**Kick-off: hand-held pump for 25 mL pipettes**

Cell-culture and teaching labs fill serological pipettes with rubber bulbs. A bulb does not hold a setting, and it is hard to stop on a mark. We want a manual pipette pump for the 25 mL size, worked by the hand that holds it. Plan for 100,000 a year.

What it must do:

- Draw 25 mL of water in one filling, with up to 300 mm of liquid standing in the pipette, and hold it for 30 s without a drip.
- Let the user stop on any 0.2 mL division, filling or dispensing, with no more than 8 N from the thumb.
- Also let the pipette drain freely by gravity, at one finger's press of no more than 8 N.
- Survive 30 N from a careless thumb at either end of its travel.

What it must fit:

- Pipettes of 25 mL have a mouth end 8.0 mm across and straight for 28 mm. The tube then widens to 15 mm.
- It should also take the 4.8 mm mouth ends of 1 and 2 mL pipettes.
- An 8 mm pipette goes in with a push of no more than 25 N, since people do break glass ones, and stays in against a 3 N pull.

Handling and care:

- No longer than 220 mm without the pipette, when empty, so that it can be used under a hood.
- No more than 60 g, as it is held up for hours.
- Liquid will get inside when someone overfills it. It must come apart by hand, without tools, and bear steam at 121 °C and wiping with 70% ethanol.
- Red marks the 25 mL size in our range, and must be obvious across a bench.

Factory cost should stay under 3 dollars, packed. Processes and suppliers are open.

The designer's answer:

**Twenty-five millilitres in a hand's length**

A 300 mm water column pulls with 1000 x 9.81 x 0.3 = 2.9 kPa, so I work with 3 kPa. That suction also stretches the air between piston and liquid. With about 40 mL of air in pipette and pump, 3% is 1.2 mL, so the pump has to sweep more than 26.2 mL.

I choose a bore of 20.6 mm and a stroke of 84 mm: 333 mm² x 84 mm = 28.0 mL. A slimmer 16 mm bore would need 139 mm of stroke for the same volume. That adds 55 mm to a pump that comes to 195.5 mm closed, and breaks the 220 mm limit. A fatter 26 mm bore shortens the pump, but then 0.2 mL is only 0.38 mm of piston travel, against 0.60 mm here.

A glass barrel would slide well. At this size, with a 1.8 mm wall, the tube alone would weigh about 41 g, against 16 g in polypropylene. The whole pump is 51.4 g in PP, so glass would take it past 60 g. PP also bears 121 °C and ethanol, while ABS softens near 100 °C. The cost aim then settles the rest: every rigid piece is moulded in the same medical PP, including gear, axle and thread, with no metal shaft, screws or clips.

**Stopping on a division**

The simplest drive is a plunger pushed and pulled directly, but the thumb then has to stop within 0.6 mm against a rubber seal that sticks before it slides. A screw is finer, but even with a 12 mm lead it needs seven turns, about an axis that the gripping hand cannot twist. I take a rack on the plunger and a thumbwheel at the barrel's side. The pinion has 14 teeth of module 0.8, so its pitch radius is 5.6 mm. The rim's radius is 10.8 mm. The thumb moves 1.93 times as far as the piston: 0.2 mL is 1.16 mm at the rim, and a full draw is 2.4 turns. A rack also runs backward, so the user can push the top disc to empty the pipette fast.

Nothing latches the plunger; seal friction holds it. The column pulls with 3 kPa x 333 mm² = 1.0 N. I estimate the drag of a greased silicone seal at 4 N, which leaves a margin without making the wheel heavy. The seal is a closed cup with two slim lips, 21.3 mm across when free, so each is pressed in by 0.35 mm a side. A gap of 0.4 mm behind the cup's wall lets it spring. As the cup is closed, no air can leak past its fixing on the plunger.

The wheel stands in a window near the barrel's top. At full draw the upper lip is 107.5 mm above the barrel's shoulder, about 5 mm below the shallow scoop that leads to the window. The scoop, 0.7 mm deep, keeps the lips off the window's edges when the piston is put in.

Now the careless thumb. 30 N x 10.8 / 5.6 = 58 N on the teeth. The worst single-tooth contact bends the pinion's tooth over an arm of about 1.0 mm, at a root 1.6 mm thick: 58 x 1.0 x 6 / (6 x 1.6²) = 23 MPa, against a yield of about 30 MPa for PP. Teeth of 25 degrees give that broad root. They also push the rack away with 58 x tan 25° = 27 N, so the plunger is a T-section whose back edges run on the bore and keep the mesh. The wheel's rims straddle the 6 mm rack with 0.2 mm a side and stop the plunger from twisting. Downward, the top disc lands on the barrel's rim. Upward, a cradle on the plunger lands on both rims of the wheel and brakes them.

Thumb and tooth push the axle the same way, so the pin carries √(88² + 27²) = 92 N, or 46 N at each end if the thumb covers both rims. Its slimmer end, 3.2 mm across, sees about 46 x 1.2 = 55 N mm, or 17 MPa. If the thumb catches only the rim beside it, that end carries 56 N and sees 56 x 1.2 x 32 / (π x 3.2³) = 21 MPa. At 2.8 mm it would see about 31 MPa, which is at yield. The weakest spot that I find in the drive is then the pinion's tooth, at 23 MPa.

**Letting the air in**

Gravity draining needs a vent below the piston at every position. The seal's lowest point is 16.6 mm above the shoulder, so I put a 2 mm hole at 9.4 mm. A push-button there would have to open inward, with its rubber inside the barrel, where an overfill wets it and no finger can reach it. A rocker outside presses a silicone cap onto the hole, and suction helps to seat it.

The spring sits under the finger, 44.5 mm from the pivot, and the cap is 18.6 mm away on the other side. Stainless wire of 0.45 mm, in 12 coils of 4.4 mm outside diameter, gives about 0.49 N/mm. Compressed by 6.6 mm it pushes with 3.2 N, which puts 3.2 x 44.5 / 18.6 = 7.7 N on the cap. A 6 degree press lifts the cap by 1.9 mm and takes 5.5 N at its end. The lever then stops on a post inside the spring, before the coils close.

**Two sizes of stem**

A straight rubber sleeve with a 6.6 mm bore, tight on 8 mm stems, would leave a 4.8 mm stem loose by 0.9 mm a side. I use a silicone chuck that narrows from 9.3 to 6.1 mm over 14 mm, closes to 4.3 mm over the next 3 mm, and then runs straight for 5 mm. An 8 mm stem wedges 12 mm into it, where the free bore is 6.6 mm. A 4.8 mm stem goes on into the straight part. An even taper down to 4.3 mm would touch it along only 2.2 mm. The 8 mm stem touches about 158 mm² of rubber, stretched by 10%, and I estimate its hold at 11 N or more. The 4.8 mm stem touches 75 mm², stretched by 12%, so it should hold with about 11 x 75 x 12 / (158 x 10) = 6 N. A screwed collar clamps the chuck's flange to the barrel's nose. Six sprung fingers in the collar's mouth steady stems of 6 to 8 mm.

**Tools and assembly**

At 100,000 a year the seven PP pieces are injection moulded and the three silicone ones pressed; the spring is coiled to order. Moulding shapes several of them. The barrel's bore is parallel for the seal and polished, and the scoop runs out at the top so that the core can draw. Teeth between two rims would lock in a mould, so the second rim is a separate cheek with a square plug. The pin's barb snaps behind a step inside the wheel, on a springy bridge. The collar's core is round all over, so it can unscrew.

Assembly runs from the inside out:

1. Button the seal onto the plunger, grease it, and slide both in from the top.
2. Press the cheek into the wheel, mesh the wheel with the rack, and push in the pin.
3. Press the cap into the lever, set the spring on its post, and snap the lever in.
4. Push the chuck into the nose and screw on the collar.

**Against the brief**

- 25 mL in one filling: met, 28.0 mL swept and about 26.8 mL drawn.
- Holding for 30 s: to be tested. It rests on 4 N of drag against 1 N, and on no air leaking in at the lips, the vent cap or the chuck.
- Stopping on 0.2 mL: to be tested, with 1.16 mm of thumb travel.
- Worked by the hand that holds it: to be tested with small and large hands, as the lever's press is 54 mm below the wheel's axle.
- Thumb effort of 8 N: to be tested. I expect about 4.4 N greased, but 8 to 10 N if the seal runs dry, which misses. The seal must be greased again after steam.
- Draining press of 8 N: met in part, with 5.5 N at the end of travel over the spring, and up to 8 N if the finger slips to 31 mm from the pivot. Nearer than that it misses, and this stays open: the lever needs a raised finger rest over the spring, which isn't in the model yet.
- 30 N of thumb: to be tested, first at the pinion's teeth, the pin's slim end and the cheek's square plug.
- 8 mm pipettes: the stem fits. The push, estimated at 18 N, and the pull, 11 to 13 N, are to be tested.
- 4.8 mm pipettes: to be tested. The chuck grips them along 5 mm, but the fingers do not reach them. The narrower bore starts 2 mm beyond a seated 8 mm stem. It may still stiffen the push for 8 mm stems, so both sizes need the test.
- Length: met, 195.5 mm. Mass: met, 51.4 g.
- Steam and ethanol: to be tested. The materials suit both, but PP creeps when hot and loaded, so the lever and spring come off first. Even cold, I expect the spring to bow the lever by about 0.5 mm.
- Apart by hand: to be tested. The wheel pin should need 11 to 19 N from a fingertip.
- Red: met, by the barrel's colour.
- Cost: not costed. One resin, moulded gears and axle, and snap joints serve it, but pieces, tools, assembly and packing must be priced at 100,000 a year before release.

design.py (build123d, millimetres) builds the pieces and their assembly, and ends with product, the parts list, where each made piece names the folder of its shop programs. Its other words: bodies: what moves as one, the first standing still; joins: how the copies of a body hold; joints: a tree, each at 0 in the pose drawn; after: joints that move first; holds_by: the pair that keeps a setting, or hand, or load; loose: taken away before the rest moves; lifted: off the floor for this move; stops: copies that meet at the end of a range; couples: gears, screws, belts and cables; followers: pushed along until they touch; springs: their two ends; order: each copy with the way it comes from, and how far; show: about six seconds of the product at work; stands: false if it is held, hung or bolted down; comes_out: pulls right out; prop: only held or worked on; limbs: a latch, tab or flap that bends as part of its piece; yearly: how many are made in a year; spec: the ratings, loads, sizes and flows of such a product.

FILE: design.py
"""Manual pipette pump, 25 mL: a thumbwheel lifts a racked plunger, and a side lever vents the barrel."""
import math

from build123d import *


DRAFT, FACE_DRAFT = 1, 0.5  # degrees, on deep ribs and lugs, and on the plunger's end faces
CORE_TAPER = 0.2  # draft of the short round cores, a side
PLAY = 0.25  # running clearance between mouldings

# Serological pipette of 25 mL, which the pump only holds: heights from its mouth end
MOUTHPIECE_D, MOUTHPIECE_L = 8, 28  # 8 is the standard mouth end of 5 to 25 mL pipettes
PIPETTE_D, PIPETTE_WALL, PIPETTE_CONE = 15, 1, 6
PIPETTE_L = 55  # only the end that the chuck and the hand grip
PIPETTE_ENTRY, PIPETTE_SEAT = 8.6, 24
PIPETTE_IN, PIPETTE_OUT = PIPETTE_ENTRY - PIPETTE_SEAT, 20  # the ends of its travel: seated, and clear of the collar
COLLAR_Z = PIPETTE_L - PIPETTE_ENTRY

# Barrel: heights from its shoulder; wheel, lever and vent lie toward -x
SHOULDER_Z = COLLAR_Z + 48.5
BARREL_D, BARREL_L, SEAM = 24.2, 144, 0.05
BEAD_D, BEAD_H, BEAD_R = 29, 5.5, 2.3
BORE, FUNNEL_H, BORE_LEAD = 20.6, 3.5, 1  # parallel, as in a syringe
RELIEF_D, RELIEF_DEPTH, RELIEF_RAMP = 18.6, 0.7, 3  # a scoop in the bore keeps the seal off the window's edges
NOSE_D, NOSE_PITCH, NOSE_L, NOSE_BORE, NOSE_LEAD = 20, 1.5, 14, 14, 0.6
WHEEL_X, WHEEL_Z = -13, 126.5
EAR_R, EAR_FLARE, EARS_W = 5, 10, 14
LUG_ROOT = 8  # ears, channel and bosses grow from this far off the axis
CHANNEL_Z, CHANNEL_L, CHANNEL_X, CHANNEL_W, CHANNEL_GAP, CHANNEL_END = 24, 56, -21.8, 11.2, 8.2, 1.6
CHANNEL_FOOT_R, CHANNEL_TOP_R = 4, 0.6
PIVOT_X, PIVOT_Z, PIVOT_D = -18, 28, 2.2
VENT_Z, BOSS_D, BOSS_X = 9.4, 5.8, -16.4
VENT_D, SEAT_D, SEAT_DEPTH = 2, 4.2, 0.8
POST_D, PAD_D, PAD_X = 2.6, 5, -12.4  # spring guide and lever stop

# Wheel and its pin
WHEEL_D = 21.6
RIM_W, PINION_W = 1.6, 6.4
KNURLS, KNURL_D, KNURL_DEPTH = 72, 0.7, 0.15
MODULE = 0.8
TEETH, PRESSURE_ANGLE, SHIFT, BACKLASH, ROOT_R = 14, 25, 0.2, 0.12, 0.25  # for 30 N of thumb against a stop
PINION_GAIN = 0.1  # thickness that the pinion's teeth take from the rack's, to even their strength
SQUARE, SQUARE_R, SQUARE_L, SQUARE_PRESS = 5.2, 1, 2.2, 0.1  # the cheek's plug, which carries its torque
WELL_X, WELL_D, WELL_DEPTH = 3.5, 2.2, 0.5  # a well in each rim, under the ear, sinks the gate's vestige
PIN_HEAD_D, PIN_HEAD_H, PIN_HEAD_R = 5.2, 1.6, 1.2
PIN_PROUD, PIN_TIP_D, PIN_LEAD, DIMPLE_D, DIMPLE_DEPTH = 1, 3.2, 0.3, 1.5, 0.6
PIN_D, JOURNAL_D, AXLE_PLAY, NAIL_GAP = 3.4, 4, 0.2, 0.5  # a nail goes under the head
BRIDGE_T, EYE_W, EYE_L = 0.7, 1, 7.6  # an eye in the pin leaves a springy bridge
BARB_Z, BARB_H, BARB_BACK, BARB_LEAD = 4.2, 0.3, 0.4, 0.9  # on the bridge, behind a step in the wheel
WHEEL_W = 2 * RIM_W + PINION_W
PIN_HEAD_Z, PIN_END = (WHEEL_W - EARS_W) / 2 - NAIL_GAP, (WHEEL_W + EARS_W) / 2 + PIN_PROUD
PITCH_R, TOOTH_PITCH = MODULE * TEETH / 2, math.pi * MODULE
RACK_X = WHEEL_X + PITCH_R + SHIFT * MODULE  # the rack's reference line

# Plunger: heights from the underside of its disc
DISC_D, DISC_H, DISC_R = 28, 3, 0.5
BACK_X, BACK_T = 8, 2.6
WEB_T, WEB_R, BACK_D, RACK_W, RACK_T = 2.4, 0.8, 20.5, 6, 1.8
STROKE, RACK_TEETH = 84, 36  # sweeps 28 mL
HEAD_D, HEAD_H, HEAD_WALL, STOP_H = 20.2, 6.5, 2, 0.5  # two discs guide the head
NECK_D, NECK_L, KNOB_D, KNOB_L, KNOB_LEAD = 12.8, 3, 15.2, 2.5, 1  # the seal buttons over this knob
STEM_L = BARREL_L - WHEEL_Z + WHEEL_D / 2 + STOP_H + STROKE
SEAL_Z = -STEM_L - HEAD_H
KNOB_Z = SEAL_Z - NECK_L - KNOB_L

# Piston seal: heights from its open end. A closed cup of 60 Shore A, so that only its two lips have to seal
LIP_D, LIP_W, LIP_FOOT, LIP_Z = 21.3, 0.25, 0.9, (-1.2, -5.4)  # together they press on the bore with about 25 N
SEAL_ROOM, SEAL_FLOOR, SEAL_CONE = 0.4, 1.6, 1  # the room round the knob lets the wall spring

# Lever, vent cap and spring: places from the pivot
LEVER_W, LONG_ARM, SHORT_ARM = 7.8, 49, PIVOT_Z - VENT_Z
LEVER_DEPTH, LEVER_SLOPE, LEVER_R = 6.6, 3, 0.6
RIB_T = 1.4
STUB_SPAN, STUB_LEAD = 10.1, 0.8  # the stubs end short of flush, so that the walls can spring over them
BELLY_H, BELLY_L = 2.2, 38  # the ribs are deepest at the pivot
LEVER_WALL, LEVER_SWING = 1.4, 6
CUP_D, CUP_L, CAP_D, CAP_PROUD, CAP_BEVEL = 10.4, 7.2, 8, 1.8, 0.7
HUB_D, HUB_W, CUP_DEPTH, CUP_BORE = 3.6, 8.3, 5.4, 7.6
BLEED_W, BLEED_DEPTH = 1, 0.5  # lets the air out from under the cap
TIP_BASE_D, TIP_D, TIP_H = 3.4, 1.2, 1.6  # cone that plugs the vent hole
SPRING_ARM, POCKET, POCKET_DEPTH = 44.5, 5, 7.2
SPRING_D, SPRING_WIRE, SPRING_COILS, SPRING_FREE = 4.4, 0.45, 12, 19.4  # 3.2 N as fitted
SPRING_Z, SPRING_L = PIVOT_Z + SPRING_ARM, PAD_X - PIVOT_X + POCKET_DEPTH
SWING = math.radians(LEVER_SWING)
POST_X = PIVOT_X + ((SPRING_ARM + POST_D / 2) * math.sin(SWING) - POCKET_DEPTH) / math.cos(SWING)

# Chuck: heights from the top of its flange
TAPER_MOUTH, TAPER_THROAT, TAPER_L = 9.3, 4.3, 22
KNEE_D, KNEE_L, LAND_L = 6.1, 14, 5  # beyond a seated 8 mm stem the bore closes to a straight land, for 4.8 mm stems
CHUCK_D, CHUCK_L, CHUCK_LEAD = 15, 22.5, 0.6
FLANGE_D, FLANGE_H, FLANGE_SQUEEZE = 18, 3, 0.6  # passes the crests of the collar's thread
PLUG_D, PLUG_L, PLUG_BORE, PLUG_FLARE = 14.6, 9, 9, 3
CHUCK_Z = SHOULDER_Z - NOSE_L

# Collar: heights from its mouth. It seats on the chuck's flange, just short of the barrel's shoulder
COLLAR_L, BAND_D, BAND_H, NOSING_D, NOSING_R = SHOULDER_Z - COLLAR_Z - PLAY, 25.4, 1.4, 20.4, 1.4
COLLAR_ROWS = [(0, 19.6), (12, 21.5), (24, 23.4), (35, 24.7), (COLLAR_L - BAND_H, 25.2)]  # height, size over the ribs
RIBS, RIB_H, RIB_SHARE = 24, 0.6, 0.11  # a rib's diameter is this share of the collar's
LEDGE_Z, LEDGE_D, MOUTH_D = CHUCK_Z - COLLAR_Z - FLANGE_H + FLANGE_SQUEEZE, 16.2, 15.6
FINGERS, FINGER_SPAN, FINGER_BORE, FINGER_TIP = 6, 30, 5.8, 0.3  # a sprung funnel that bears on stems of 6 to 8
FINGER_ROOT_D, FINGER_ROOT_Z, FINGER_Z = 14.4, 3.2, 11.4
FINGER_ROOT_BORE, FINGER_SWING = 12.8, 9  # inside this bore the fingers bend, by so many degrees

PIVOT_HOLES = [(WHEEL_X, WHEEL_Z, JOURNAL_D + AXLE_PLAY, 1), (WHEEL_X, WHEEL_Z, PIN_TIP_D + AXLE_PLAY, -1),
               *((PIVOT_X, PIVOT_Z, PIVOT_D + PLAY, way) for way in (1, -1))]  # place, diameter, and the side in y
BARREL_THREAD = {"male": True, "d": NOSE_D, "pitch": NOSE_PITCH, "from": [0, 0, -NOSE_L], "to": [0, 0, -NOSE_PITCH / 2]}
COLLAR_THREAD = {"male": False, "d": NOSE_D, "pitch": NOSE_PITCH, "from": [0, 0, COLLAR_L], "to": [0, 0, LEDGE_Z + NOSE_PITCH / 2]}
UP = (Align.CENTER, Align.CENTER, Align.MIN)


def side(x, z=0):
    """A sketch plane that faces -x at height z; its own x runs across the pump, its y upward."""
    return Plane((x, 0, z), x_dir=(0, -1, 0), z_dir=(-1, 0, 0))


def turned(*points):
    """The solid that an outline of (radius, height) sweeps about z."""
    with BuildPart() as solid:
        with BuildSketch(Plane.XZ):
            Polygon(*points, align=None)
        revolve(axis=Axis.Z)
    return solid.part


def bore_room():
    """The cylinder, with a funnel to the nose, a lead-in for the seal, and a scoop that ramps out below the window."""
    sill = WHEEL_Z - WHEEL_D / 2 - BORE_LEAD
    with BuildPart() as room:
        add(turned((0, 0), (NOSE_BORE / 2 - CORE_TAPER, 0), (BORE / 2, FUNNEL_H), (BORE / 2, BARREL_L - BEAD_H),
                   (BORE / 2 + BORE_LEAD, BARREL_L), (0, BARREL_L)))
        with Locations(((RELIEF_D - BORE) / 2 - RELIEF_DEPTH, 0, sill)):
            Cylinder(RELIEF_D / 2, BARREL_L - sill, align=UP)
            Cone(RELIEF_D / 2 - BORE_LEAD, RELIEF_D / 2, RELIEF_RAMP, align=(Align.CENTER, Align.CENTER, Align.MAX))
    return room.part


def nose_room():
    """The seat for the chuck's plug."""
    return turned((0, -NOSE_L), (NOSE_BORE / 2, -NOSE_L), (NOSE_BORE / 2 - CORE_TAPER, 0), (0, 0))


def make_barrel():
    with BuildPart() as barrel:
        # lever channel, closed at the top
        with BuildSketch(side(-LUG_ROOT, CHANNEL_Z + CHANNEL_L / 2)):
            Rectangle(CHANNEL_W, CHANNEL_L)
        extrude(amount=-CHANNEL_X - LUG_ROOT, taper=DRAFT)
        for end, radius in (0, CHANNEL_FOOT_R), (-1, CHANNEL_TOP_R):
            fillet(barrel.edges().filter_by(Axis.Y).group_by(Axis.X)[0].sort_by(Axis.Z)[end], radius)
        with BuildSketch(side(-LUG_ROOT, CHANNEL_Z + CHANNEL_L / 2 - CHANNEL_END)):
            Rectangle(CHANNEL_GAP, CHANNEL_L)
        extrude(amount=BARREL_D, taper=-DRAFT, mode=Mode.SUBTRACT)
        # ears, as one block that the window divides
        with BuildPart():
            with BuildSketch(side(-LUG_ROOT, WHEEL_Z)):
                Rectangle(EARS_W, WHEEL_D)
            extrude(amount=WHEEL_D, taper=DRAFT)
            with BuildSketch(Plane.XZ):
                with BuildLine(Location((WHEEL_X, WHEEL_Z))):
                    crown = CenterArc((0, 0), EAR_R, 90 + EAR_FLARE, 180 - 2 * EAR_FLARE)
                    Polyline(crown @ 1, crown @ 1 + (crown % 1) * WHEEL_D / 2, crown @ 0 - (crown % 0) * WHEEL_D / 2, crown @ 0)
                make_face()
            extrude(amount=EARS_W, both=True, mode=Mode.INTERSECT)
        # tube, threaded nose, top bead, and the mould's seam down both sides
        Cylinder(BARREL_D / 2, BARREL_L - BEAD_H, align=UP)
        with Locations((0, 0, -NOSE_L)):
            Cylinder(NOSE_D / 2, NOSE_L, align=UP)
        chamfer(barrel.edges().sort_by(Axis.Z)[0], NOSE_LEAD)
        with BuildPart(Plane.XY.offset(BARREL_L - BEAD_H)) as bead:
            Cylinder(BEAD_D / 2, BEAD_H, align=UP)
            fillet(bead.edges().filter_by(GeomType.CIRCLE), BEAD_R)
        with BuildSketch():
            with PolarLocations(BARREL_D / 2 - SEAM, 2, 90):
                Circle(2 * SEAM)
        extrude(amount=BARREL_L - BEAD_H - PLAY)
        # vent boss, spring pad and spring post
        for d, x, z in (BOSS_D, BOSS_X, VENT_Z), (PAD_D, PAD_X, SPRING_Z), (POST_D, POST_X, SPRING_Z):
            with BuildSketch(side(x, z)):
                Circle(d / 2)
            extrude(amount=x + LUG_ROOT, taper=-DRAFT)
        add([bore_room(), nose_room()], mode=Mode.SUBTRACT)
        # wheel window
        with BuildSketch(side(0, WHEEL_Z)):
            Rectangle(WHEEL_W + PLAY, WHEEL_D + 2 * PLAY)
        extrude(amount=WHEEL_D, taper=-DRAFT, mode=Mode.SUBTRACT)
        # vent hole; its edge in the counterbore is the valve seat
        with Locations(side(BOSS_X, VENT_Z)):
            CounterBoreHole(VENT_D / 2, SEAT_D / 2, SEAT_DEPTH, depth=-BOSS_X)
        # holes for the wheel pin and the lever's stubs
        for x, z, d, way in PIVOT_HOLES:
            with BuildSketch(Plane.XZ):
                with Locations((x, z)):
                    Circle(d / 2)
            extrude(amount=EARS_W, dir=(0, way, 0), mode=Mode.SUBTRACT)
    return barrel.part


def head_room():
    """The hollow in the piston head."""
    r = NECK_D / 2 - HEAD_WALL
    return turned((0, KNOB_Z), (r, KNOB_Z), (r - CORE_TAPER, -STEM_L - HEAD_WALL), (0, -STEM_L - HEAD_WALL))


def make_plunger():
    root_x, tip_x = RACK_X + 1.25 * MODULE, RACK_X - MODULE
    tooth_root = (TOOTH_PITCH - BACKLASH) / 2 - PINION_GAIN + 2.5 * MODULE * math.tan(math.radians(PRESSURE_ANGLE))
    rack_z = WHEEL_Z - BARREL_L - (RACK_TEETH / 2 - 1) * TOOTH_PITCH  # one tooth stands above the axle
    stem_l = DISC_H / 2 + STEM_L + HEAD_WALL / 2  # into the disc and the head
    lean = HEAD_D / 2 * math.tan(math.radians(DRAFT))
    discs = [(0, DISC_D, DISC_H), (-STEM_L - HEAD_WALL, HEAD_D, HEAD_WALL), (SEAL_Z, HEAD_D, HEAD_WALL), (KNOB_Z, KNOB_D, KNOB_L)]
    stop_x = -math.sqrt(HEAD_D**2 - WHEEL_W**2) / 2 + PLAY
    with BuildPart() as plunger:
        # top disc, guide discs and the seal's knob, their faces drafted both ways from the web
        for z, d, height in discs:
            with Locations((0, 0, z)):
                Cylinder(d / 2, height, align=UP)
        fillet(plunger.edges().filter_by(GeomType.CIRCLE).sort_by(Axis.Z)[-2:], DISC_R)
        chamfer(plunger.edges().sort_by(Axis.Z)[0], KNOB_LEAD)
        with BuildSketch(Plane.XZ):
            for z, d, height in discs:
                with Locations((0, z + height / 2)):
                    Rectangle(2 * DISC_D, height)
        extrude(amount=DISC_D, both=True, taper=FACE_DRAFT, mode=Mode.INTERSECT)
        # T-section stem: the edges of its back run on the bore and keep the rack in mesh
        with BuildSketch(Plane.XY.offset(DISC_H / 2)) as stem:
            Polygon((BACK_X, 0), (BACK_X - lean, HEAD_D / 2), (BACK_X - BACK_T + lean, HEAD_D / 2), (BACK_X - BACK_T, WEB_T / 2),
                    (root_x, WEB_T / 2), (root_x, 0), align=None)
            fillet(stem.vertices().group_by(Axis.Y)[1].sort_by(Axis.X)[-1], WEB_R)
            mirror(about=Plane.XZ)
            Circle(BACK_D / 2, mode=Mode.INTERSECT)
        extrude(amount=stem_l, dir=(0, 0, -1))
        # rack, on a wide rail along the web's edge
        with BuildSketch(Plane.XZ) as rack:
            with Locations((root_x, DISC_H / 2)):
                Rectangle(RACK_T, stem_l, align=(Align.MIN, Align.MAX))
            with Locations((root_x, rack_z)):
                with GridLocations(0, TOOTH_PITCH, 1, RACK_TEETH):
                    Trapezoid(tooth_root, root_x - tip_x, 90 - PRESSURE_ANGLE, rotation=90, align=(Align.CENTER, Align.MIN))
            fillet(rack.vertices().group_by(Axis.X)[1].sort_by(Axis.Y)[1:-1], ROOT_R)
        extrude(amount=RACK_W / 2, both=True)
        # cradle at the rack's foot: it lands on both rims of the wheel, brakes them and ends the stroke
        with BuildSketch(Plane.XZ):
            with Locations((stop_x, -STEM_L - HEAD_WALL / 2)):
                Rectangle(root_x + RACK_T - stop_x, WHEEL_D / 2, align=(Align.MIN, Align.MIN))
            with Locations((WHEEL_X, WHEEL_Z - BARREL_L - STROKE)):
                Circle(WHEEL_D / 2, mode=Mode.SUBTRACT)
        extrude(amount=WHEEL_W / 2, both=True, taper=FACE_DRAFT)
        # hollow neck, through the discs
        with BuildSketch(Plane.XY.offset(KNOB_Z + KNOB_L / 2)):
            Circle(NECK_D / 2)
        extrude(amount=KNOB_L / 2 + NECK_L + HEAD_H - HEAD_WALL / 2)
        add(head_room(), mode=Mode.SUBTRACT)
    return plunger.part


def make_piston_seal():
    wall, neck, pocket, depth = HEAD_D / 2, NECK_D / 2 + SEAL_ROOM, KNOB_D / 2 + SEAL_ROOM, NECK_L + KNOB_L
    with BuildPart() as seal:
        with BuildSketch(Plane.XZ):
            Polygon((0, -depth - SEAL_CONE - SEAL_FLOOR), (wall, -depth - SEAL_FLOOR), (wall, 0), (neck, 0),
                    (neck, -NECK_L), (pocket, -NECK_L), (pocket, -depth), (0, -depth - SEAL_CONE), align=None)
            with Locations([(wall, z) for z in LIP_Z]):
                Polygon((0, -LIP_FOOT / 2), (LIP_D / 2 - wall, -LIP_W / 2), (LIP_D / 2 - wall, LIP_W / 2), (0, LIP_FOOT / 2), align=None)
        revolve(axis=Axis.Z)
    return seal.part


def rim():
    """The knurled outline of the wheel's rims."""
    with BuildSketch() as outline:
        Circle(WHEEL_D / 2)
        with PolarLocations(WHEEL_D / 2 + KNURL_D / 2 - KNURL_DEPTH, KNURLS):
            Circle(KNURL_D / 2, mode=Mode.SUBTRACT)
    return outline.sketch


def pinion():
    """Involute teeth, the first on +x."""
    angle = math.radians(PRESSURE_ANGLE)
    base, root, tip = PITCH_R * math.cos(angle), PITCH_R + (SHIFT - 1.25) * MODULE, PITCH_R + (SHIFT + 1) * MODULE
    thickness = (TOOTH_PITCH - BACKLASH) / 2 + PINION_GAIN + 2 * SHIFT * MODULE * math.tan(angle)

    def flank(r):
        roll = math.acos(base / r)
        half = thickness / (2 * PITCH_R) + math.tan(angle) - angle - math.tan(roll) + roll
        return r * math.cos(half), r * math.sin(half)

    with BuildSketch() as tooth:
        with BuildLine():
            face = Spline([flank(base + (tip - base) * i / 5) for i in range(6)])
            Polyline(face @ 1, (flank(tip)[0], 0), (0, 0), face @ 0)
        make_face()
        mirror(about=Plane.XZ)
    with BuildSketch() as outline:
        Circle(root)
        with PolarLocations(0, TEETH):
            add(tooth.sketch)
        fillet(outline.vertices().group_by(lambda v: round(Vector(v).length, 2))[0], ROOT_R)
    return outline.sketch


def make_wheel():
    """One rim and the pinion, with a square socket whose floor is the step for the pin's barb."""
    with BuildPart() as wheel:
        extrude(rim(), amount=RIM_W, dir=(0, 0, 1))
        with BuildSketch(Plane.XY.offset(RIM_W)):
            add(pinion())
        extrude(amount=PINION_W, dir=(0, 0, 1))
        with BuildSketch(Plane.XY.offset(BARB_Z)):
            RectangleRounded(SQUARE, SQUARE, SQUARE_R)
        extrude(amount=PINION_W, mode=Mode.SUBTRACT)
        Hole(PIN_D / 2)
        with Locations((WELL_X, 0, 0)):
            Cone(WELL_D / 2, WELL_D / 2 - CORE_TAPER, WELL_DEPTH, align=UP, mode=Mode.SUBTRACT)
    return wheel.part


def make_wheel_cheek():
    # the second rim is a piece of its own, since teeth between two rims would lock in a mould
    with BuildPart() as cheek:
        extrude(rim(), amount=RIM_W, dir=(0, 0, 1))
        with BuildSketch():
            RectangleRounded(SQUARE + SQUARE_PRESS, SQUARE + SQUARE_PRESS, SQUARE_R + SQUARE_PRESS / 2)
        extrude(amount=-SQUARE_L)
        chamfer(cheek.faces().sort_by(Axis.Z)[0].edges(), SQUARE_PRESS)
        Hole(PIN_D / 2)
        with Locations((WELL_X, 0, RIM_W - WELL_DEPTH)):
            Cone(WELL_D / 2 - CORE_TAPER, WELL_D / 2, WELL_DEPTH, align=UP, mode=Mode.SUBTRACT)
    return cheek.part


def make_wheel_pin():
    """Heights from the shoulder that bears on the wheel. The pin turns with the wheel, in the ears."""
    with BuildPart() as pin:
        # head, journal, shank, and the tip that is the far journal
        with BuildSketch(Plane.XZ) as outline:
            Polygon((0, PIN_HEAD_Z - PIN_HEAD_H), (PIN_HEAD_D / 2, PIN_HEAD_Z - PIN_HEAD_H), (PIN_HEAD_D / 2, PIN_HEAD_Z),
                    (JOURNAL_D / 2, PIN_HEAD_Z), (JOURNAL_D / 2, 0), (PIN_D / 2, 0), (PIN_D / 2, WHEEL_W - PIN_LEAD), (PIN_TIP_D / 2, WHEEL_W),
                    (PIN_TIP_D / 2, PIN_END), (DIMPLE_D / 2, PIN_END), (0, PIN_END - DIMPLE_DEPTH), align=None)
            fillet(outline.vertices().group_by(Axis.Y)[0].sort_by(Axis.X)[-1], PIN_HEAD_R)
            fillet(outline.vertices().group_by(Axis.Y)[-1].sort_by(Axis.X)[-1], PIN_LEAD)
        revolve(axis=Axis.Z)
        # the barb is ramped both ways, so that a fingertip on the pin's tip pushes it out
        foot = PIN_D / 2 - 1.1 * BARB_H  # just inside the shank
        with Locations((BARB_H, 0, BARB_Z)):
            add(turned((0, 0), (foot, 0), (PIN_D / 2, BARB_BACK), (foot, BARB_BACK + BARB_LEAD), (0, BARB_BACK + BARB_LEAD)))
        with BuildSketch(Plane.XZ):
            with Locations((PIN_D / 2 - BRIDGE_T - EYE_W / 2, BARB_Z + BARB_BACK)):
                SlotOverall(EYE_L, EYE_W, rotation=90)
        extrude(amount=PIN_D, both=True, mode=Mode.SUBTRACT)
    return pin.part


def make_lever():
    groove_w = (LEVER_W - 3 * RIB_T) / 2
    groove_from, groove_to = CUP_BORE / 2 + RIB_T - SHORT_ARM, SPRING_ARM - POCKET / 2 - RIB_T
    back = side(-LEVER_DEPTH).rotated((0, -LEVER_SLOPE, 0))
    with BuildPart() as lever:
        # arm, its back sloping outward toward the thumb
        with BuildSketch(side(0, (LONG_ARM - SHORT_ARM) / 2)):
            Rectangle(LEVER_W, LONG_ARM + SHORT_ARM)
        extrude(amount=2 * LEVER_DEPTH, taper=DRAFT)
        split(bisect_by=back, keep=Keep.BOTTOM)
        fillet(lever.faces().sort_by(Axis.X)[0].edges(), LEVER_R)
        # belly, inside the channel
        with BuildPart():
            with BuildSketch(side(0)):
                Rectangle(LEVER_W, 2 * LONG_ARM)
            extrude(amount=-BELLY_H, taper=DRAFT)
            with BuildSketch(Plane.XZ):
                Polygon((0, CHANNEL_Z - PIVOT_Z), (BELLY_H, -HUB_D / 2), (BELLY_H, HUB_D / 2), (0, BELLY_L), align=None)
            extrude(amount=LEVER_W, both=True, mode=Mode.INTERSECT)
        # hub, and the stubs that snap into the channel's walls, bevelled on the side that leads
        with BuildPart(Plane.XZ):
            Cylinder(PIVOT_D / 2, STUB_SPAN)
            with BuildSketch(Plane.XY):
                Polygon((PIVOT_D / 2 - STUB_LEAD, STUB_SPAN / 2), (PIVOT_D / 2, STUB_SPAN / 2 - STUB_LEAD), (PIVOT_D, STUB_SPAN / 2), align=None)
                mirror(about=Plane.XZ)
            extrude(amount=PIVOT_D, both=True, mode=Mode.SUBTRACT)
            Cylinder(HUB_D / 2, HUB_W)
        # cup for the vent cap
        with BuildPart() as cup:
            with BuildSketch(side(0, -SHORT_ARM)):
                Circle(CUP_D / 2)
            extrude(amount=CUP_L, taper=DRAFT)
            fillet(cup.faces().sort_by(Axis.X)[0].edges(), LEVER_R)
        with BuildSketch(side(0, -SHORT_ARM)):
            Circle(CUP_BORE / 2)
            Rectangle(CUP_BORE / 2 + BLEED_DEPTH, BLEED_W, align=(Align.MAX, Align.CENTER))
        extrude(amount=CUP_DEPTH, taper=DRAFT, mode=Mode.SUBTRACT)
        # two grooves leave three ribs, tied across between the stubs; a pocket holds the spring
        with BuildPart(mode=Mode.SUBTRACT):
            with BuildSketch(side(BELLY_H, groove_from)):
                with GridLocations(groove_w + RIB_T, 0, 2, 1):
                    Rectangle(groove_w, groove_to - groove_from, align=(Align.CENTER, Align.MIN))
                with Locations((0, -groove_from)):
                    Rectangle(LEVER_W, RIB_T, mode=Mode.SUBTRACT)
            extrude(amount=2 * LEVER_DEPTH, taper=DRAFT)
            split(bisect_by=back.offset(-LEVER_WALL), keep=Keep.BOTTOM)
        with BuildSketch(side(-POCKET_DEPTH, SPRING_ARM)):
            Rectangle(POCKET, POCKET)
        extrude(amount=-2 * LEVER_DEPTH, taper=-DRAFT, mode=Mode.SUBTRACT)
    return lever.part


def make_vent_cap():
    with BuildPart() as cap:
        Cylinder(CAP_D / 2, CUP_DEPTH + CAP_PROUD, align=UP)
        chamfer(cap.edges().filter_by(GeomType.CIRCLE), CAP_BEVEL)
        with Locations((0, 0, CUP_DEPTH + CAP_PROUD)):
            Cone(TIP_BASE_D / 2, TIP_D / 2, TIP_H, align=UP)
    return cap.part


def make_spring():
    with BuildPart() as spring:
        Cylinder(SPRING_D / 2, SPRING_L, align=UP)
        Hole(SPRING_D / 2 - SPRING_WIRE)
    return spring.part


def make_chuck():
    with BuildPart() as chuck:
        # tube, flange, and the plug that seals in the barrel's nose
        with BuildSketch(Plane.XZ):
            Polygon((0, -CHUCK_L), (CHUCK_D / 2, -CHUCK_L), (CHUCK_D / 2, -FLANGE_H), (FLANGE_D / 2, -FLANGE_H),
                    (FLANGE_D / 2, 0), (PLUG_D / 2, 0), (PLUG_D / 2, PLUG_L), (0, PLUG_L), align=None)
        revolve(axis=Axis.Z)
        ends = chuck.edges().filter_by(GeomType.CIRCLE).sort_by(Axis.Z)
        chamfer([ends[0], ends[-1]], CHUCK_LEAD)
        # the taper and the land that grip the pipettes, and the air passage above them
        with BuildSketch(Plane.XZ):
            Polygon((0, -CHUCK_L), (TAPER_MOUTH / 2, -CHUCK_L), (KNEE_D / 2, KNEE_L - CHUCK_L),
                    (TAPER_THROAT / 2, TAPER_L - LAND_L - CHUCK_L), (TAPER_THROAT / 2, TAPER_L - CHUCK_L),
                    (PLUG_BORE / 2 - CORE_TAPER, PLUG_FLARE), (PLUG_BORE / 2, PLUG_L), (0, PLUG_L), align=None)
        revolve(axis=Axis.Z, mode=Mode.SUBTRACT)
    return chuck.part


def collar_room():
    """The backs of the fingers, the room round the chuck, the ledge that clamps its flange, and the thread."""
    return turned((0, FINGER_Z), (FINGER_BORE / 2 + FINGER_TIP, FINGER_Z), (FINGER_ROOT_D / 2, FINGER_ROOT_Z), (MOUTH_D / 2, FINGER_ROOT_Z),
                  (LEDGE_D / 2, LEDGE_Z), (NOSE_D / 2, LEDGE_Z), (NOSE_D / 2, COLLAR_L - NOSE_LEAD), (NOSE_D / 2 + NOSE_LEAD, COLLAR_L), (0, COLLAR_L))


def make_collar():
    with BuildPart() as collar:
        # ribbed sleeve under a plain band, rounded off at the mouth
        for z, d in COLLAR_ROWS:
            with BuildSketch(Plane.XY.offset(z)):
                Circle(d / 2 - RIB_H)
                with PolarLocations(d / 2 * (1 - RIB_SHARE), RIBS, 180 / RIBS):
                    Circle(d / 2 * RIB_SHARE)
        loft()
        with Locations((0, 0, COLLAR_L - BAND_H)):
            Cylinder(BAND_D / 2, BAND_H, align=UP)
        with BuildSketch(Plane.XZ):
            with Locations((NOSING_D / 2 - NOSING_R, NOSING_R)):
                Rectangle(2 * NOSING_R, 2 * NOSING_R, align=(Align.MIN, Align.MAX))
                Circle(NOSING_R, mode=Mode.SUBTRACT)
        revolve(axis=Axis.Z, mode=Mode.SUBTRACT)
        add(collar_room(), mode=Mode.SUBTRACT)
        # the funnel at the mouth, slotted into steadying fingers
        add(turned((0, 0), (MOUTH_D / 2, 0), (FINGER_BORE / 2, FINGER_Z - FINGER_TIP), (FINGER_BORE / 2, FINGER_Z), (0, FINGER_Z)), mode=Mode.SUBTRACT)
        slot = 360 / FINGERS - FINGER_SPAN
        for i in range(FINGERS):
            with BuildSketch(Plane.XZ.rotated((0, 0, FINGER_SPAN / 2 + i * 360 / FINGERS))):
                Rectangle(FINGER_ROOT_D / 2, FINGER_Z, align=(Align.MIN, Align.MIN))
            revolve(axis=Axis.Z, revolution_arc=slot, mode=Mode.SUBTRACT)
    return collar.part


def finger_limb(i):
    """One of the collar's fingers, which the pipette bends outward about its root."""
    out = Vector(1, 0, 0).rotate(Axis.Z, i * 360 / FINGERS)
    edges = [out.rotate(Axis.Z, way * FINGER_SPAN / 2) for way in (1, -1)]
    xs, ys, _ = zip(*(edge * d / 2 for edge in edges for d in (FINGER_BORE - PLAY, FINGER_ROOT_BORE)))
    return {"name": f"finger {i + 1}", "of": "Collar-1", "box": [[min(xs), min(ys), FINGER_ROOT_Z], [max(xs), max(ys), FINGER_Z + PLAY]],
            "at": list(out * FINGER_ROOT_D / 2 + (0, 0, COLLAR_Z + FINGER_ROOT_Z)), "axis": [-out.Y, out.X, 0], "range": [0, FINGER_SWING]}


def make_pipette():
    """Mouthpiece, shoulder, and the top of the tube."""
    outside = [(MOUTHPIECE_D / 2, 0), (MOUTHPIECE_D / 2, -MOUTHPIECE_L), (PIPETTE_D / 2, -MOUTHPIECE_L - PIPETTE_CONE), (PIPETTE_D / 2, -PIPETTE_L)]
    with BuildPart() as pipette:
        with BuildSketch(Plane.XZ):
            Polygon(*outside, *((r - PIPETTE_WALL, z) for r, z in reversed(outside)), align=None)
        revolve(axis=Axis.Z)
    return pipette.part


# Places and travels in the product
RIM_Z = SHOULDER_Z + BARREL_L
AXLE = (WHEEL_X, 0, SHOULDER_Z + WHEEL_Z)
PIVOT = (PIVOT_X, 0, SHOULDER_Z + PIVOT_Z)
SPRING_FOOT = (PAD_X, 0, SHOULDER_Z + SPRING_Z)
SPRING_HEAD = (PAD_X - SPRING_L, 0, SHOULDER_Z + SPRING_Z)
PIPETTE_TOP = (0, 0, PIPETTE_L)
FINGER_LIMBS = [finger_limb(i) for i in range(FINGERS)]
FEED = math.radians(PITCH_R)  # plunger travel for a degree of the wheel
WHEEL_TURN = STROKE / FEED
COLLAR_TURN, SEAT_TURN = 360 * NOSE_L / NOSE_PITCH, 360 * FLANGE_SQUEEZE / NOSE_PITCH

if __name__ == "__main__":
    on_axle = Location(AXLE, (90, 0, 0))
    assembly = Compound(children=[
        Location((0, 0, SHOULDER_Z)) * make_barrel(),  # Barrel-1
        Location((0, 0, RIM_Z)) * make_plunger(),  # Plunger-1
        Location((0, 0, RIM_Z + SEAL_Z)) * make_piston_seal(),  # Piston seal-1
        on_axle * Location((0, 0, -WHEEL_W / 2)) * make_wheel(),  # Wheel-1
        on_axle * Location((0, 0, PINION_W / 2)) * make_wheel_cheek(),  # Wheel cheek-1
        on_axle * Location((0, 0, -WHEEL_W / 2)) * make_wheel_pin(),  # Wheel pin-1
        Location(PIVOT) * make_lever(),  # Lever-1
        Location((PIVOT_X - CUP_DEPTH, 0, SHOULDER_Z + VENT_Z), (0, 90, 0)) * make_vent_cap(),  # Vent cap-1
        Location(SPRING_HEAD, (0, 90, 0)) * make_spring(),  # Spring-1
        Location((0, 0, CHUCK_Z)) * make_chuck(),  # Chuck-1
        Location((0, 0, COLLAR_Z)) * make_collar(),  # Collar-1
        Location(PIPETTE_TOP) * make_pipette(),  # Pipette-1
    ])

# Where air passes, and where the hand works
CHUCK_MOUTH = (0, 0, CHUCK_Z - CHUCK_L + CHUCK_LEAD)
VENT_MOUTH = (BOSS_X + 0.6 * SEAT_DEPTH, TIP_BASE_D / 2, SHOULDER_Z + VENT_Z)  # beside the cap's cone, outside the seat
DISC_TOP = (0, 0, RIM_Z + DISC_H)
THUMB_STROKE = 90  # degrees; ten strokes make a full draw
THUMB_REACH = WHEEL_D / 2 * math.sin(math.radians(THUMB_STROKE / 2))
THUMB_ON_WHEEL = (WHEEL_X - THUMB_REACH, (PINION_W + RIM_W) / 2, SHOULDER_Z + WHEEL_Z + THUMB_REACH)
THUMB_ON_LEVER = (PIVOT_X - LEVER_DEPTH - SPRING_ARM * math.tan(math.radians(LEVER_SLOPE)), 0, SHOULDER_Z + SPRING_Z)
COLLAR_GRIP = (0, -COLLAR_ROWS[3][1] / 2, COLLAR_Z + COLLAR_ROWS[3][0])
SEAL_DRAG = [["Piston seal-1", "Barrel-1"], "grease"]  # 4 N greased, about 10 N dry
DRIVE_DRAG = [*SEAL_DRAG, "friction of teeth, journals and stem"]
HAND_ON_PIPETTE = (0, -PIPETTE_D / 2, (PIPETTE_L - MOUTHPIECE_L - PIPETTE_CONE) / 2)
PIPETTE_GRIP = [["Chuck-1", "Pipette-1"], *([limb["name"], "Pipette-1"] for limb in FINGER_LIMBS)]  # the rubber taper, and six fingers of 0.4 N/mm each
WHITE = "#e8e6dc plastic"

product = {
    "name": "Manual pipette pump, 25 mL",
    "yearly": 100000,
    "pieces": {
        "Barrel": {"folder": "barrel", "material": "PP medical", "finish": "#c02c1a plastic", "threads": [BARREL_THREAD]},
        "Plunger": {"folder": "plunger", "material": "PP medical", "finish": WHITE},
        "Piston seal": {"folder": "piston_seal", "material": "silicone", "finish": "white rubber"},
        "Wheel": {"folder": "wheel", "material": "PP medical", "finish": WHITE},
        "Wheel cheek": {"folder": "wheel_cheek", "material": "PP medical", "finish": WHITE},
        "Wheel pin": {"folder": "wheel_pin", "material": "PP medical", "finish": WHITE},
        "Lever": {"folder": "lever", "material": "PP medical", "finish": WHITE},
        "Vent cap": {"folder": "vent_cap", "material": "silicone", "finish": "#c4a060 rubber"},
        "Spring": {"folder": "spring", "material": "stainless steel 304", "finish": "stainless steel"},
        "Chuck": {"folder": "chuck", "material": "silicone", "finish": "white rubber"},
        "Collar": {"folder": "collar", "material": "PP medical", "finish": WHITE, "threads": [COLLAR_THREAD]},
        "Pipette": {"bought": "serological pipette 25 mL, mouth end", "material": "PS medical", "finish": "clear", "prop": True},
    },
    "bodies": {
        "barrel": ["Barrel-1", "Chuck-1", "Spring-1"],
        "plunger": ["Plunger-1", "Piston seal-1"],
        "wheel": ["Wheel-1", "Wheel cheek-1", "Wheel pin-1"],
        "lever": ["Lever-1", "Vent cap-1"],
        "collar": ["Collar-1"],
        "pipette": ["Pipette-1"],
    },
    "joins": [
        ["Piston seal-1", "Plunger-1", "snap"],
        ["Wheel pin-1", "Wheel-1", "snap"],  # pushed back out by hand for service
        ["Wheel cheek-1", "Wheel-1", "press"],  # holds it for handling; in use the ear shuts it in and the square drives it
        ["Vent cap-1", "Lever-1", "press"],
        ["Chuck-1", "Barrel-1", "press"],  # the plug seals; the collar on the flange takes the pipette's pull
        ["Lever-1", "Barrel-1", "snap"],  # the stubs snap in and turn in their holes; 15 N sideways at the cup frees them
    ],
    "joints": [
        {"name": "wheel", "type": "hinge", "on": "barrel", "moves": "wheel", "at": AXLE, "axis": [0, -1, 0], "range": [0, WHEEL_TURN],
         "holds_by": ["Piston seal-1", "Barrel-1"]},  # through the rack
        {"name": "plunger", "type": "slide", "on": "barrel", "moves": "plunger", "at": [0, 0, RIM_Z], "axis": [0, 0, 1], "range": [0, STROKE],
         "holds_by": ["Piston seal-1", "Barrel-1"]},
        {"name": "lever", "type": "hinge", "on": "barrel", "moves": "lever", "at": PIVOT, "axis": [0, 1, 0], "range": [0, LEVER_SWING]},
        {"name": "collar", "type": "screw", "on": "barrel", "moves": "collar", "at": [0, 0, CHUCK_Z], "axis": [0, 0, -1], "pitch": NOSE_PITCH,
         "range": [0, COLLAR_TURN], "comes_out": True, "lifted": True, "holds_by": ["Chuck-1", "Collar-1"], "after": {"pipette": PIPETTE_OUT}},
        {"name": "pipette", "type": "slide", "on": "barrel", "moves": "pipette", "at": PIPETTE_TOP, "axis": [0, 0, -1],
         "range": [PIPETTE_IN, PIPETTE_OUT], "loose": True, "holds_by": ["Chuck-1", "Pipette-1"]},
    ],
    "limbs": FINGER_LIMBS,
    "followers": [{"joint": limb["name"], "between": [limb["name"], "Pipette-1"], "toward": -1} for limb in FINGER_LIMBS],
    # the drive also runs backward: pushing the plunger spins the wheel
    "couples": [{"follows": "plunger", "drive": "wheel", "ratio": FEED, "between": ["Plunger-1", "Wheel-1"]}],
    "stops": [
        {"joint": "plunger", "at": 0, "between": ["Plunger-1", "Barrel-1"]},
        {"joint": "plunger", "at": STROKE, "between": ["Plunger-1", "Wheel-1"]},
        {"joint": "lever", "at": 0, "between": ["Vent cap-1", "Barrel-1"]},
        {"joint": "lever", "at": LEVER_SWING, "between": ["Lever-1", "Barrel-1"]},
        {"joint": "collar", "at": 0, "between": ["Collar-1", "Chuck-1"]},
    ],
    "springs": [{"copy": "Spring-1", "from": ["barrel", SPRING_FOOT], "to": ["lever", SPRING_HEAD]}],
    "order": [
        {"put": ["Barrel-1"]},
        # the seal is buttoned on, and its lips are greased
        {"group": "piston", "steps": [{"put": ["Plunger-1"]}, {"put": ["Piston seal-1"], "from": [0, 0, -1], "travel": 12}]},
        {"put": ["@piston"], "from": [0, 0, 1], "travel": 135},
        {"group": "thumbwheel", "steps": [{"put": ["Wheel-1"]}, {"put": ["Wheel cheek-1"], "from": [0, -1, 0], "travel": 10}]},
        {"put": ["@thumbwheel"], "from": [-1, 0, 0], "travel": 25},
        {"put": ["Wheel pin-1"], "from": [0, 1, 0], "travel": 25},
        {"put": ["Spring-1"], "from": [-1, 0, 0], "travel": 15},
        {"group": "valve", "steps": [{"put": ["Lever-1"]}, {"put": ["Vent cap-1"], "from": [1, 0, 0], "travel": 12}]},
        {"put": ["@valve"], "from": [-1, 0, 0], "travel": 15},
        {"put": ["Chuck-1"], "from": [0, 0, -1], "travel": 15},
        {"put": ["Collar-1"], "from": [0, 0, -1], "travel": 45},  # the last nine turns are screwed
        {"put": ["Pipette-1"], "from": [0, 0, -1], "travel": PIPETTE_OUT},  # by the user
    ],
    "show": [
        {"move": {"pipette": PIPETTE_IN}, "seconds": 0.5},
        {"move": {"wheel": WHEEL_TURN}, "seconds": 2.5},
        {"move": {"lever": LEVER_SWING}, "seconds": 0.8},
        {"move": {"lever": 0}, "seconds": 0.6},
        {"move": {"wheel": 0}, "seconds": 2},
        {"move": {"pipette": 0}, "seconds": 0.5},
    ],
    "stands": False,
    "spec": {
        "size": [None, None, 195],
        "grams": 51.4,
        "mates": [["Chuck-1", "nose"]],
        "wetted": ["Chuck-1", "Barrel-1", "Piston seal-1", "Vent cap-1"],  # only after overfilling
        "meets": ["water", "ethanol", "autoclave"],  # autoclaved in pieces, with lever and spring off; it comes apart by hand
        "range_c": [4, 121],
        "work": [{"drive": "wheel", "by": "finger", "out": "plunger", "travel": STROKE, "newtons": 1}],  # 3 kPa of suction
        "loads": [{"joint": "wheel", "newton_metres": 0.32}],  # 30 N of thumb against a stop
        "flows": [{"of": "air", "bar": 0.03, "in": CHUCK_MOUTH, "out": VENT_MOUTH, "open": {"lever": LEVER_SWING}, "shut": {"lever": 0}}],
        "acts": [
            {"act": "plunger push home", "joint": "plunger", "from": STROKE, "to": 0, "grip": "Plunger-1", "at": DISC_TOP, "hold": "Barrel-1",
             "by": SEAL_DRAG, "curve": [[STROKE, 0], [STROKE - 0.5, 5.2], [STROKE - 2, 4.2], [0, 4.2]], "source": "worked"},
            {"act": "pipette in", "joint": "pipette", "from": PIPETTE_OUT, "to": PIPETTE_IN, "grip": "Pipette-1", "at": HAND_ON_PIPETTE, "hold": "Barrel-1",
             "by": PIPETTE_GRIP, "curve": [[PIPETTE_OUT, 0], [0, 0], [-3, 2], [-4, 0.7], [-9, 0.7], [-12.4, 6], [PIPETTE_IN, 18]],
             "source": "worked"},
            {"act": "draw, one stroke of the thumb", "joint": "wheel", "from": 0, "to": THUMB_STROKE, "grip": "Wheel-1", "at": THUMB_ON_WHEEL,
             "hold": "Barrel-1", "by": [*DRIVE_DRAG, "suction"], "curve": [[0, 0], [5, 48], [20, 40], [THUMB_STROKE, 42]], "source": "worked"},
            {"act": "meter out, one stroke of the thumb", "joint": "wheel", "from": THUMB_STROKE, "to": 0, "grip": "Wheel-1", "at": THUMB_ON_WHEEL,
             "hold": "Barrel-1", "by": DRIVE_DRAG, "curve": [[THUMB_STROKE, 0], [THUMB_STROKE - 5, 38], [THUMB_STROKE - 20, 29], [0, 30]],
             "source": "worked"},
            {"act": "vent lever press", "joint": "lever", "from": 0, "to": LEVER_SWING, "grip": "Lever-1", "at": THUMB_ON_LEVER, "hold": "Barrel-1",
             "by": ["Spring-1"], "curve": [[0, 3.2], [LEVER_SWING, 5.4]], "source": "worked"},
            {"act": "pipette out", "joint": "pipette", "from": PIPETTE_IN, "to": PIPETTE_OUT, "grip": "Pipette-1", "at": HAND_ON_PIPETTE, "hold": "Barrel-1",
             "by": PIPETTE_GRIP, "curve": [[PIPETTE_IN, 0], [PIPETTE_IN + 0.5, 12], [-11.4, 2.5], [-9, 0.7], [-3.4, 0.7], [0, 0], [PIPETTE_OUT, 0]],
             "source": "worked"},
            {"act": "collar off for rinsing", "joint": "collar", "from": 0, "to": COLLAR_TURN, "grip": "Collar-1", "at": COLLAR_GRIP, "hold": "Barrel-1",
             "by": [["Collar-1", "Chuck-1"]], "curve": [[0, 160], [SEAT_TURN, 10], [COLLAR_TURN, 5]], "source": "worked"},
            {"act": "collar on", "joint": "collar", "from": COLLAR_TURN, "to": 0, "grip": "Collar-1", "at": COLLAR_GRIP, "hold": "Barrel-1",
             "by": [["Collar-1", "Chuck-1"]], "curve": [[COLLAR_TURN, 5], [SEAT_TURN, 10], [0, 260]], "source": "worked"},
        ],
    },
}
